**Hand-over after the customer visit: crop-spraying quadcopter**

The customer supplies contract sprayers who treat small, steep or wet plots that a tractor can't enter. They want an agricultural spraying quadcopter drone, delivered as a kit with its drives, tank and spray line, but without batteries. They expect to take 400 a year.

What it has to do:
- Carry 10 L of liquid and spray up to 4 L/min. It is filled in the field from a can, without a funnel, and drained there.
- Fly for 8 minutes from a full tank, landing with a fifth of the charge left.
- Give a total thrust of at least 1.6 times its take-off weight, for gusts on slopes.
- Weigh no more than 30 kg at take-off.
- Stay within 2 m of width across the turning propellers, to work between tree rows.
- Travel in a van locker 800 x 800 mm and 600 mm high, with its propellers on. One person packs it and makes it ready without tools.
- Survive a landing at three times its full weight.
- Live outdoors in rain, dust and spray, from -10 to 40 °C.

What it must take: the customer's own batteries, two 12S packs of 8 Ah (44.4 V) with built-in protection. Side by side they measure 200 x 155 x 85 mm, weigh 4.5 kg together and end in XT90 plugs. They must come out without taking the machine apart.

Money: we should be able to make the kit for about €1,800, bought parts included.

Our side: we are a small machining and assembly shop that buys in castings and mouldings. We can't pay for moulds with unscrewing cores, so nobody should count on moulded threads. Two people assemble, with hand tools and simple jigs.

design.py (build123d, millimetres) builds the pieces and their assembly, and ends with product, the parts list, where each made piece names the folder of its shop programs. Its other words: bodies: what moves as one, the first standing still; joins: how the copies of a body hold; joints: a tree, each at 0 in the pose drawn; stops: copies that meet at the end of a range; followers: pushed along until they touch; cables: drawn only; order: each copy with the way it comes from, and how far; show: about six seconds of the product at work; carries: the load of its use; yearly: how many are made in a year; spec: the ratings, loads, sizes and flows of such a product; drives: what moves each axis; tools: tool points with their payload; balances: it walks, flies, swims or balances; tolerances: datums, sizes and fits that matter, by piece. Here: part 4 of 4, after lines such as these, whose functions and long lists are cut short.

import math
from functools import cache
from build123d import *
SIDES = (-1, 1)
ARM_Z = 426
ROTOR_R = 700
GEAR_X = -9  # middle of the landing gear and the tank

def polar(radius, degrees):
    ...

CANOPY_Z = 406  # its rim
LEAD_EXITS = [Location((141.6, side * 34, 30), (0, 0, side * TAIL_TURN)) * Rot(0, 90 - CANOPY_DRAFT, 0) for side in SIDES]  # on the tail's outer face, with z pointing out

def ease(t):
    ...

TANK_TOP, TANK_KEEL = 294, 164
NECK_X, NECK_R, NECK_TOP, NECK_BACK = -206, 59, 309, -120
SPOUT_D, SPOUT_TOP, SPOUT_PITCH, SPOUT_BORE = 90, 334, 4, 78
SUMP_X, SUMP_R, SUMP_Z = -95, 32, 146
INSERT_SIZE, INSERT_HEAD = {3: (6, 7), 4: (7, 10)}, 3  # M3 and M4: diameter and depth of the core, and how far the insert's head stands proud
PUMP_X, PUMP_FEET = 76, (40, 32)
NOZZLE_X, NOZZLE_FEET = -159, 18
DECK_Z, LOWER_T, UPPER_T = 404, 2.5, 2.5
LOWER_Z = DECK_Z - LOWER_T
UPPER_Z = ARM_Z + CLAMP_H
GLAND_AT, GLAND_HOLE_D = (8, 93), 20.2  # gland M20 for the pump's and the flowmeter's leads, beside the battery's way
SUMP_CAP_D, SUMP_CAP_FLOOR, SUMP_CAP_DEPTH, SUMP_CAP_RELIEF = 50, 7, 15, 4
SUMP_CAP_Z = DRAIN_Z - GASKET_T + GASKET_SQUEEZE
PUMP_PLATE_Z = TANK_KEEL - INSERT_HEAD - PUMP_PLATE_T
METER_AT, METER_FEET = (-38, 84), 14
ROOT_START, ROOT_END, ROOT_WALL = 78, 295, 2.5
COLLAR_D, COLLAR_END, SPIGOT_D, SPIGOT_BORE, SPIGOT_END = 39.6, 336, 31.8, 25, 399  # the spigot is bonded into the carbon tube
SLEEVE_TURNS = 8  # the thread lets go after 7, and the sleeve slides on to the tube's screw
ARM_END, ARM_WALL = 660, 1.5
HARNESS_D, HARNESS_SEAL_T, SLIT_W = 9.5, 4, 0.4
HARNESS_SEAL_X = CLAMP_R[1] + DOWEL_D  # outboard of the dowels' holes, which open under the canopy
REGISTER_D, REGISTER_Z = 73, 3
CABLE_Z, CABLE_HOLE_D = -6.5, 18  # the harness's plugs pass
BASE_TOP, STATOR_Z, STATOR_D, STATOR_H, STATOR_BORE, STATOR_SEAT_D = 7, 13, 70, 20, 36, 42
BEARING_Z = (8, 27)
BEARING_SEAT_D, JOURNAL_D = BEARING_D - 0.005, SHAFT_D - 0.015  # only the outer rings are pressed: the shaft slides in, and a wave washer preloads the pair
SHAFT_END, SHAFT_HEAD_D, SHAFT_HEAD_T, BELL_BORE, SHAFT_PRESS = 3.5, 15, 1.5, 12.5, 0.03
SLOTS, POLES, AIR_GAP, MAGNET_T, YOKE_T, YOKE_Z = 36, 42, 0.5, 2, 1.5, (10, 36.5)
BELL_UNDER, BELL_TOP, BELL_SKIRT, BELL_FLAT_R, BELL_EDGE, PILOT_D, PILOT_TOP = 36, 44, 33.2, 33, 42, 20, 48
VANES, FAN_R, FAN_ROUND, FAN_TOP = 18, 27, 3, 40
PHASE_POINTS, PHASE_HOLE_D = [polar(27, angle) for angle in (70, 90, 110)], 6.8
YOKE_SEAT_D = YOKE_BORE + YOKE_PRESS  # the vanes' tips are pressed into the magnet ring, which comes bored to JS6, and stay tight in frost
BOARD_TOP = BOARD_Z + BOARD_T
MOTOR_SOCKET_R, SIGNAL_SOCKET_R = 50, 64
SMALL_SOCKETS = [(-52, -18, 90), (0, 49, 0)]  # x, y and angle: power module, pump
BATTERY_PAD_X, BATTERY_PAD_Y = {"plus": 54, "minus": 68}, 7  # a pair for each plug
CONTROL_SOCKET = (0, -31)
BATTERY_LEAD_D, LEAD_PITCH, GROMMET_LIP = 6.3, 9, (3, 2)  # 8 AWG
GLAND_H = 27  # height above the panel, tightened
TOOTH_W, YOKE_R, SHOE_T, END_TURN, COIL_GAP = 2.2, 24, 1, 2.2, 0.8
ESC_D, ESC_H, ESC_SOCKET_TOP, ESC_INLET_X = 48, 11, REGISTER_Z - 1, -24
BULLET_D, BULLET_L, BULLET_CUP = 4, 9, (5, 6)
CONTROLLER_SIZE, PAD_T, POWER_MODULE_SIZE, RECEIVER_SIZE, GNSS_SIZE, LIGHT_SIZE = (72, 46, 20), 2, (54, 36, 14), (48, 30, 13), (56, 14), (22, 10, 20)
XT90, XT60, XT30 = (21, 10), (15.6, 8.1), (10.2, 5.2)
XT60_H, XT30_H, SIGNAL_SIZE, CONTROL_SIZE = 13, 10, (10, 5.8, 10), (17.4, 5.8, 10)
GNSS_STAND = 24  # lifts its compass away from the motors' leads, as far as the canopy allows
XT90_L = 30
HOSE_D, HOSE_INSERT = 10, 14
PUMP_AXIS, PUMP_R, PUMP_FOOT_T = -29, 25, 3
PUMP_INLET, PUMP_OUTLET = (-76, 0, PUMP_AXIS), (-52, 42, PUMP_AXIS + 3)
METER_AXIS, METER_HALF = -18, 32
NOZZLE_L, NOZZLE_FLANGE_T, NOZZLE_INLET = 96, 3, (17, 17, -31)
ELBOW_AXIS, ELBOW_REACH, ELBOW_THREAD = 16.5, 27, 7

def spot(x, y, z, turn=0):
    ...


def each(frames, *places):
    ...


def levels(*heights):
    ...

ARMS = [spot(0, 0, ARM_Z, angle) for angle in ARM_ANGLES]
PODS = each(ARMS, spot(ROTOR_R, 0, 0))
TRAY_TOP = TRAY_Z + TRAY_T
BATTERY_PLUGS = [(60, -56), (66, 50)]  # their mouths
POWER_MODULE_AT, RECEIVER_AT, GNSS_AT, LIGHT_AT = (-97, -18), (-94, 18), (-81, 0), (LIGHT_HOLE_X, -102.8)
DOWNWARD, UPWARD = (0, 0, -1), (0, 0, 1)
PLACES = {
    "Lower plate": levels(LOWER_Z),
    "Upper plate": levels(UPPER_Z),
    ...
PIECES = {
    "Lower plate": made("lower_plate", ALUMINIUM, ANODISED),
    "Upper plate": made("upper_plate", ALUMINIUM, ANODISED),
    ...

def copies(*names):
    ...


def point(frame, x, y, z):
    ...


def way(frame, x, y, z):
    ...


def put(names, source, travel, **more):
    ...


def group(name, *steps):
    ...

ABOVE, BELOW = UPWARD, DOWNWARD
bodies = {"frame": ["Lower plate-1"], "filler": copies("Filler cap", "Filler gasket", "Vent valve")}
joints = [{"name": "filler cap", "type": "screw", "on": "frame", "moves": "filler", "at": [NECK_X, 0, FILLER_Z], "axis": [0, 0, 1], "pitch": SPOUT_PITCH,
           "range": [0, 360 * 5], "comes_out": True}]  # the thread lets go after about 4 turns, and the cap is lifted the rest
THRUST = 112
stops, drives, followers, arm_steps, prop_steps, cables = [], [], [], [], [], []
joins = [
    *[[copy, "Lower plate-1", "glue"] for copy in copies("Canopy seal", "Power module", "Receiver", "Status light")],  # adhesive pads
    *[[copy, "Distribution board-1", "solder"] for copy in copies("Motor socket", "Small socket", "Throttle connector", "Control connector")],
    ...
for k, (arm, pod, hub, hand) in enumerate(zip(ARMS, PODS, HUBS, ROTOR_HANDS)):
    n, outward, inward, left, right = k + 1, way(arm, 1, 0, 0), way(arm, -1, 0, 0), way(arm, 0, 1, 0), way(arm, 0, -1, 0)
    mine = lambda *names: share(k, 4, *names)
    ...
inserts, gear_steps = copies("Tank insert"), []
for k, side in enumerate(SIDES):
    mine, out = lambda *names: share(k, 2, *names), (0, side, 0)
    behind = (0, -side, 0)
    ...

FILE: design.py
order = [
    {"put": ["Lower plate-1"]}, put(copies("Gland body", "Gland seal", "Gland dome nut"), BELOW, 15), put(copies("Gland locknut"), ABOVE, 15),
    put(copies("Clamp saddle", "Shell bracket", "Standoff"), ABOVE, 15),
    put(copies("Plate screw", "Standoff screw"), BELOW, 15), put(copies("Leg mount"), BELOW, 15), put(copies("Mount screw"), ABOVE, 35), put(copies("Canopy seal"), ABOVE, 30),
    group("board", {"put": copies("Distribution board")}, put(copies("Motor socket", "Small socket", "Throttle connector", "Control connector"), ABOVE, 15)),
    put(["@board"], ABOVE, 30), put(copies("Board screw"), ABOVE, 25), put(copies("Controller pad"), ABOVE, 25), put(copies("Flight controller"), ABOVE, 25),
    put(copies("Power module", "Receiver", "Status light"), ABOVE, 40),
    group("filler", {"put": copies("Filler cap")}, put(copies("Vent valve"), ABOVE, 10), put(copies("Filler gasket"), BELOW, 25)),
    group("sump", {"put": copies("Sump cap")}, put(copies("Sump gasket"), ABOVE, 20), put(copies("Sump elbow"), BELOW, 15)),
    group("meter", {"put": copies("Pump plate")}, put(copies("Flowmeter"), BELOW, 10), put(copies("Flowmeter screw"), ABOVE, 15)),
    group("bed", {"put": copies("Battery plate")}, put(copies("Battery strap"), (-1, 0, 0), 180)),
    group("tank", {"put": copies("Tank")}, put(inserts[:6] + copies("Tray insert"), ABOVE, 70), put(inserts[6:], BELOW, 50),
          put(copies("Filler neck"), ABOVE, 10), put(copies("Drain neck"), BELOW, 10), put(copies("Strainer"), ABOVE, 60), put(["@filler"], ABOVE, 30), put(["@sump"], BELOW, 25),
          put(["@meter"], BELOW, 80), put(copies("Pump", "Nozzle"), BELOW, 80), put(copies("Pump screw", "Nozzle screw"), BELOW, 100),
          put(copies("Tank clamp"), ABOVE, 80), put(copies("Tab screw"), ABOVE, 70), put(["@bed"], ABOVE, 50), put(copies("Battery stop", "Strap bar"), ABOVE, 50),
          put(copies("Tray screw", "Bed screw", "Bar screw"), ABOVE, 60)),
    *gear_steps, *arm_steps,
    put(copies("Motor plug", "Small plug"), ABOVE, 35),
    put(copies("Upper plate"), ABOVE, 30), put(copies("Deck screw", "Satellite receiver"), ABOVE, 20), put(copies("Canopy"), ABOVE, 90), put(copies("Light pipe"), (0, -1, 0), 10),
    put(copies("Canopy screw")[0::2], (0, -1, 0), 20), put(copies("Canopy screw")[1::2], (0, 1, 0), 20),
    put(copies("Battery plug"), (1, 0, 1), 60), *[put([copy], way(at, 0, 0, 1), 15) for copy, at in zip(copies("Lead grommet"), PLACES["Lead grommet"])], *prop_steps,
]


# Rails and what they feed
#   44.4 V: two 12S 8 Ah packs in parallel, one on each XT90 plug, 8 AWG leads, distribution board; 83 A in hover, and at most 220 A for the seconds of full thrust (the plugs bear 240).
#     The user slides them in from the tail and straps them on, side by side: together they may measure 200 x 155 x 85. Pulling the plugs isolates all.
#     The drives have no fuse, as on any aircraft of this kind: the packs must have their own protection, and each controller limits its battery current to 55 A.
#     rotor 1 to 4: XT60 socket (60 A), two 12 AWG wires, speed controller in the pod, three bullet plugs and 12 AWG tails to the stator; 20 A in hover, 52 A at full thrust.
#     From the seal to the pod the two wires are twisted with the signal lead in an abrasion sleeve.
#     pump: 5 A fuse, XT30 socket, pump lead; its driver is built in, and takes its command from the flight controller through the signal lead
#     power module: 2 A fuse, XT30 socket
#   5 V, 3 A, from the power module: flight controller, and through it receiver, satellite receiver, status light and flowmeter, each on its own lead
#   throttles: flight controller, control connector, tracks of the board, throttle connectors, a signal lead through each arm to its speed controller
#   liquid: sump elbow, suction hose, pump, hose, flowmeter, hose, nozzle
def cable(d, colour, *stations, frame=Location(), body="frame"):
    """Stations: a point and a direction in frame, and the body that holds it if that is another."""
    cables.append({"d": d, "finish": f"{colour} rubber", "through": [[on[0] if on else body, point(frame, *at), way(frame, *Vector(along).normalized())] for at, along, *on in stations]})


ALONG, BACK, LEFT, RIGHT = (1, 0, 0), (-1, 0, 0), (0, 1, 0), (0, -1, 0)
PLUG_TOP, SMALL_PLUG_TOP, CONNECTOR_TOP = BOARD_TOP + 1.5 * XT60_H, BOARD_TOP + 1.5 * XT30_H, BOARD_TOP + SIGNAL_SIZE[2]
HARNESS = (("red", 4, (2.2, -1.2)), ("white", 2.4, (0, 2.6)), ("black", 4, (-2.2, -1.2)))  # each wire's diameter, and its place in the sleeve
COIL_R, COIL_PITCH, COIL_START, COIL_END = 11, 88, 360, ARM_END - 14  # set to a long coil in the outer tube: of its 60 of slack folding takes 48, and it draws them back


def coiled(x):
    """The harness's middle at x: the coil opens out of the knuckle's bore, and ends low, at the pod's inlet."""
    radius = min(COIL_R * ease((x - COIL_START) / COIL_PITCH + 0.1), -CABLE_Z + (COIL_R + CABLE_Z) * ease(2 * (COIL_END - x) / COIL_PITCH))
    return Vector(x, *polar(radius, 360 * (x - COIL_END) / COIL_PITCH - 90))


for k, (arm, pod) in enumerate(zip(ARMS, PODS)):
    on = f"arm {k + 1}"
    for (colour, d, place), y in zip(HARNESS, (3.6, 0, -3.6)):
        top = PLUG_TOP - ARM_Z
        start = ([((MOTOR_SOCKET_R, y, top), UPWARD), ((MOTOR_SOCKET_R + 12.5, y, top + 12.5), ALONG), ((MOTOR_SOCKET_R + 21.3, y, top + 8.8), (1, 0, -1)), ((81, y, top - 0.6), (1, 0, -0.8))] if y else
                 [((SIGNAL_SOCKET_R, 0, CONNECTOR_TOP - ARM_Z), UPWARD), ((SIGNAL_SOCKET_R + 9, 0, CONNECTOR_TOP - ARM_Z + 9), ALONG)])
        cable(d, colour, *start, ((HARNESS_SEAL_X, *place), ALONG), frame=arm)
    coil = [(tuple(coiled(x)), tuple(coiled(x + 1) - coiled(x - 1)), on) for x in range(COIL_START + COIL_PITCH // 4, COIL_END, COIL_PITCH // 4)]
    cable(HARNESS_D, "black", ((HARNESS_SEAL_X, 0, 0), ALONG), ((ROOT_END, 0, 0), ALONG), ((COLLAR_END, 0, 0), ALONG, on), *coil, ((ARM_END, 0, CABLE_Z), ALONG, on),
          ((ROTOR_R + ESC_INLET_X, 0, CABLE_Z), ALONG, on), frame=arm)
    for x, y in PHASE_POINTS:
        cable(BULLET_D, "black", ((x, y, REGISTER_Z + 2), UPWARD), ((x, y, STATOR_Z - END_TURN), UPWARD), frame=pod, body=on)

for side, (plug_x, plug_y), tail in zip(SIDES, BATTERY_PLUGS, each(levels(CANOPY_Z), *LEAD_EXITS)):
    for pole, colour, lane, crest in (("plus", "red", side, 442), ("minus", "black", -side, 435)):
        x, y, shift, end = BATTERY_PAD_X[pole], side * BATTERY_PAD_Y, lane * LEAD_PITCH / 2, plug_y + 5.5 * lane
        (hole_x, through, _), leaving = point(tail, 0, shift, 0), tuple(way(tail, 0, 0, 1))
        cable(BATTERY_LEAD_D, colour, ((x, y, BOARD_TOP), UPWARD), (((2 * x + hole_x) / 3, (2 * y + through) / 3, crest), (hole_x - x, through - y, 0)),
              (tuple(point(tail, 0, shift, -6)), leaving), (tuple(point(tail, 0, shift, 4)), leaving),
              ((183, 0.6 * through + 0.4 * end, 396), DOWNWARD), ((183, 0.2 * through + 0.8 * end, 347), DOWNWARD),
              ((141, end, TRAY_TOP + XT90[1] / 2), BACK), ((plug_x + XT90_L, end, TRAY_TOP + XT90[1] / 2), BACK))

GLAND_END = LOWER_Z - GLAND_H
CONTROLLER_X, CONTROLLER_Z = CONTROLLER_SIZE[0] / 2 - 2, BOARD_TOP + PAD_T + CONTROLLER_SIZE[2] / 2
OVER = 443  # leads cross under the upper plate at this height
cable(3.5, "red", ((*SMALL_SOCKETS[0][:2], SMALL_PLUG_TOP), UPWARD), ((-65, -20, 441), BACK), ((-78, -22, 428), DOWNWARD), ((-78, -22, DECK_Z + POWER_MODULE_SIZE[2]), DOWNWARD))

cable(3, "black", ((-90, -8, DECK_Z + POWER_MODULE_SIZE[2]), UPWARD), ((-78, -8, 430), ALONG), ((-CONTROLLER_X, -8, CONTROLLER_Z), ALONG))
cable(2.5, "white", ((-86, 12, DECK_Z + RECEIVER_SIZE[2]), UPWARD), ((-74, 12, 429), ALONG), ((-CONTROLLER_X, 12, CONTROLLER_Z), ALONG))
cable(3, "black", ((GNSS_AT[0] + GNSS_SIZE[0] / 2, 0, UPPER_Z + UPPER_T + GNSS_STAND + 4), ALONG), ((-43, 0, 466), DOWNWARD), ((-47, 0, 437), DOWNWARD), ((-CONTROLLER_X, 0, CONTROLLER_Z), ALONG))
cable(3, "grey", ((*CONTROL_SOCKET, CONNECTOR_TOP), UPWARD), ((0, -31, 434), UPWARD), ((15, -26, 449), (1, 0.3, 0)), ((34, -14, 447), (1, 0.1, -0.2)), ((44, -13, 436), DOWNWARD), ((CONTROLLER_X, -13, CONTROLLER_Z), BACK))
cable(2.5, "black", ((*LIGHT_AT, DECK_Z + LIGHT_SIZE[2]), UPWARD), ((11, -88, 440), LEFT), ((11, -45, OVER), LEFT), ((30, -3, OVER), (1, 0.3, 0)), ((44, -1, 435), DOWNWARD), ((CONTROLLER_X, -1, CONTROLLER_Z), BACK))
LEAD_X, LEAD_Y = GLAND_AT
cable(4, "black", ((*SMALL_SOCKETS[1][:2], SMALL_PLUG_TOP), UPWARD), ((4, 63, OVER), (0.4, 1, 0)), ((LEAD_X + 3, LEAD_Y, 420), DOWNWARD), ((LEAD_X + 3, LEAD_Y, GLAND_END), DOWNWARD),
      ((72, 118, 300), (0, 0.6, -1)), ((76, 167, 244), DOWNWARD), ((90, 130, 160), (0, -1, -0.5)), ((110, PUMP_R, PUMP_PLATE_Z + PUMP_AXIS), RIGHT))
for d, y, dx, end in ((2.5, 12, -3, [((20, 140, 168), (-0.4, -1, -0.6)), ((METER_AT[0], METER_AT[1] + 19, PUMP_PLATE_Z - 8), RIGHT)]),
                      (2.5, 6, 0, [((82, 130, 158), (0, -1, -0.5)), ((100, PUMP_R, PUMP_PLATE_Z + PUMP_AXIS), RIGHT)])):
    lane = LEAD_Y + (3.5 if dx == 0 else 0)
    cable(d, "grey", ((CONTROLLER_X, y + 2, CONTROLLER_Z), ALONG), ((44, y + 2, 435), UPWARD), ((30 + dx, y + 10, 446 - dx), (-1, 1, 0)), ((16 + dx, 52, OVER), LEFT), ((LEAD_X + dx - 1, lane, 420), DOWNWARD),
          ((LEAD_X + dx - 1, lane, GLAND_END), DOWNWARD), ((67 + dx, 118, 300), (0, 0.6, -1)), ((70 + 1.5 * dx, 166.5, 244), DOWNWARD), *end)

ELBOW_Z = SUMP_CAP_Z - SUMP_CAP_FLOOR - ELBOW_AXIS
METER_Z = PUMP_PLATE_Z + METER_AXIS


def hose(start, leaving, end, arriving):
    """From the mouth of one push-in port to that of another, pushed home in both."""
    inside = lambda mouth, along, sign: tuple(Vector(mouth) + Vector(along).normalized() * sign * (HOSE_INSERT - 0.3))
    cable(HOSE_D, "#e8e4cf", (inside(start, leaving, -1), leaving), (start, leaving), (end, arriving), (inside(end, arriving, 1), arriving))


hose((SUMP_X + ELBOW_REACH, 0, ELBOW_Z), ALONG, (PUMP_X + PUMP_INLET[0], 0, PUMP_PLATE_Z + PUMP_AXIS), ALONG)
hose((PUMP_X + PUMP_OUTLET[0], PUMP_OUTLET[1], PUMP_PLATE_Z + PUMP_OUTLET[2]), LEFT, (METER_AT[0] + METER_HALF, METER_AT[1], METER_Z), BACK)
hose((METER_AT[0] - METER_HALF, METER_AT[1], METER_Z), BACK, (NOZZLE_X + NOZZLE_INLET[0], NOZZLE_INLET[1], TANK_KEEL - INSERT_HEAD + NOZZLE_INLET[2]), (-1, -1, 0))


def all_four(name, value, ends=("",)):
    return {f"{name} {n}{end}": value for n in (1, 2, 3, 4) for end in ends}


product = {
    "name": "Agricultural spraying quadcopter drone, 10 L",
    "yearly": 400,
    "pieces": PIECES,
    "bodies": bodies,
    "joins": joins,
    "joints": joints,
    "stops": stops,
    "followers": followers,
    "drives": drives,
    "tools": [{"on": "Tank-1", "at": [GEAR_X, 0, 235], "payload_kg": 14.5}],  # 10 L of liquid and the battery
    "balances": True,
    "cables": cables,
    "order": order,
    "carries": [{"on": ["Tank-1"], "newtons": 100}, {"on": ["Battery plate-1"], "newtons": 45}],
    "tolerances": {
        "Motor shaft": {"features": [{"at": [JOURNAL_D / 2, 0, sum(BEARING_Z) / 2], "size": "js6"}, {"at": [(BELL_BORE + SHAFT_PRESS) / 2, 0, BELL_TOP], "size": "js6"}]},
        "Motor bell": {"features": [{"at": [BELL_BORE / 2, 0, BELL_TOP], "size": "JS6"},
                                    {"at": point(spot(0, 0, 0, 180 / VANES), YOKE_SEAT_D / 2, 0, (BELL_SKIRT + YOKE_Z[1]) / 2), "size": [-0.016, 0.016]}]},
        "Motor base": {"features": [{"at": [BEARING_SEAT_D / 2, 0, sum(BEARING_Z) / 2], "size": "JS6"}]},
    },
    "show": [
        {"move": all_four("lock", 360 * SLEEVE_TURNS), "seconds": 0.6},
        {"move": all_four("fold", 100), "seconds": 1},
        {"move": all_four("fold", 0), "seconds": 1},
        {"move": all_four("lock", 0), "seconds": 0.6},
        {"move": all_four("rotor", 2880), "seconds": 3, "steady": True},
    ],
    "spec": {"grams": 10000,
             "volts": 44.4, "watts": 3700, "use": "outdoor, wet",
             "loads": [{"on": "Motor base-1", "newtons": THRUST, "way": [0, 0, 1], "at": point(PODS[0], 0, 0, BASE_TOP)}],  # the four arms are alike
             "flows": [{"of": "water", "bar": 0.02, "in": [NECK_X, 0, SPOUT_TOP - 5], "out": [SUMP_X + ELBOW_REACH - 2, 0, ELBOW_Z], "bore": 6}]},  # from the filler to the suction hose
}
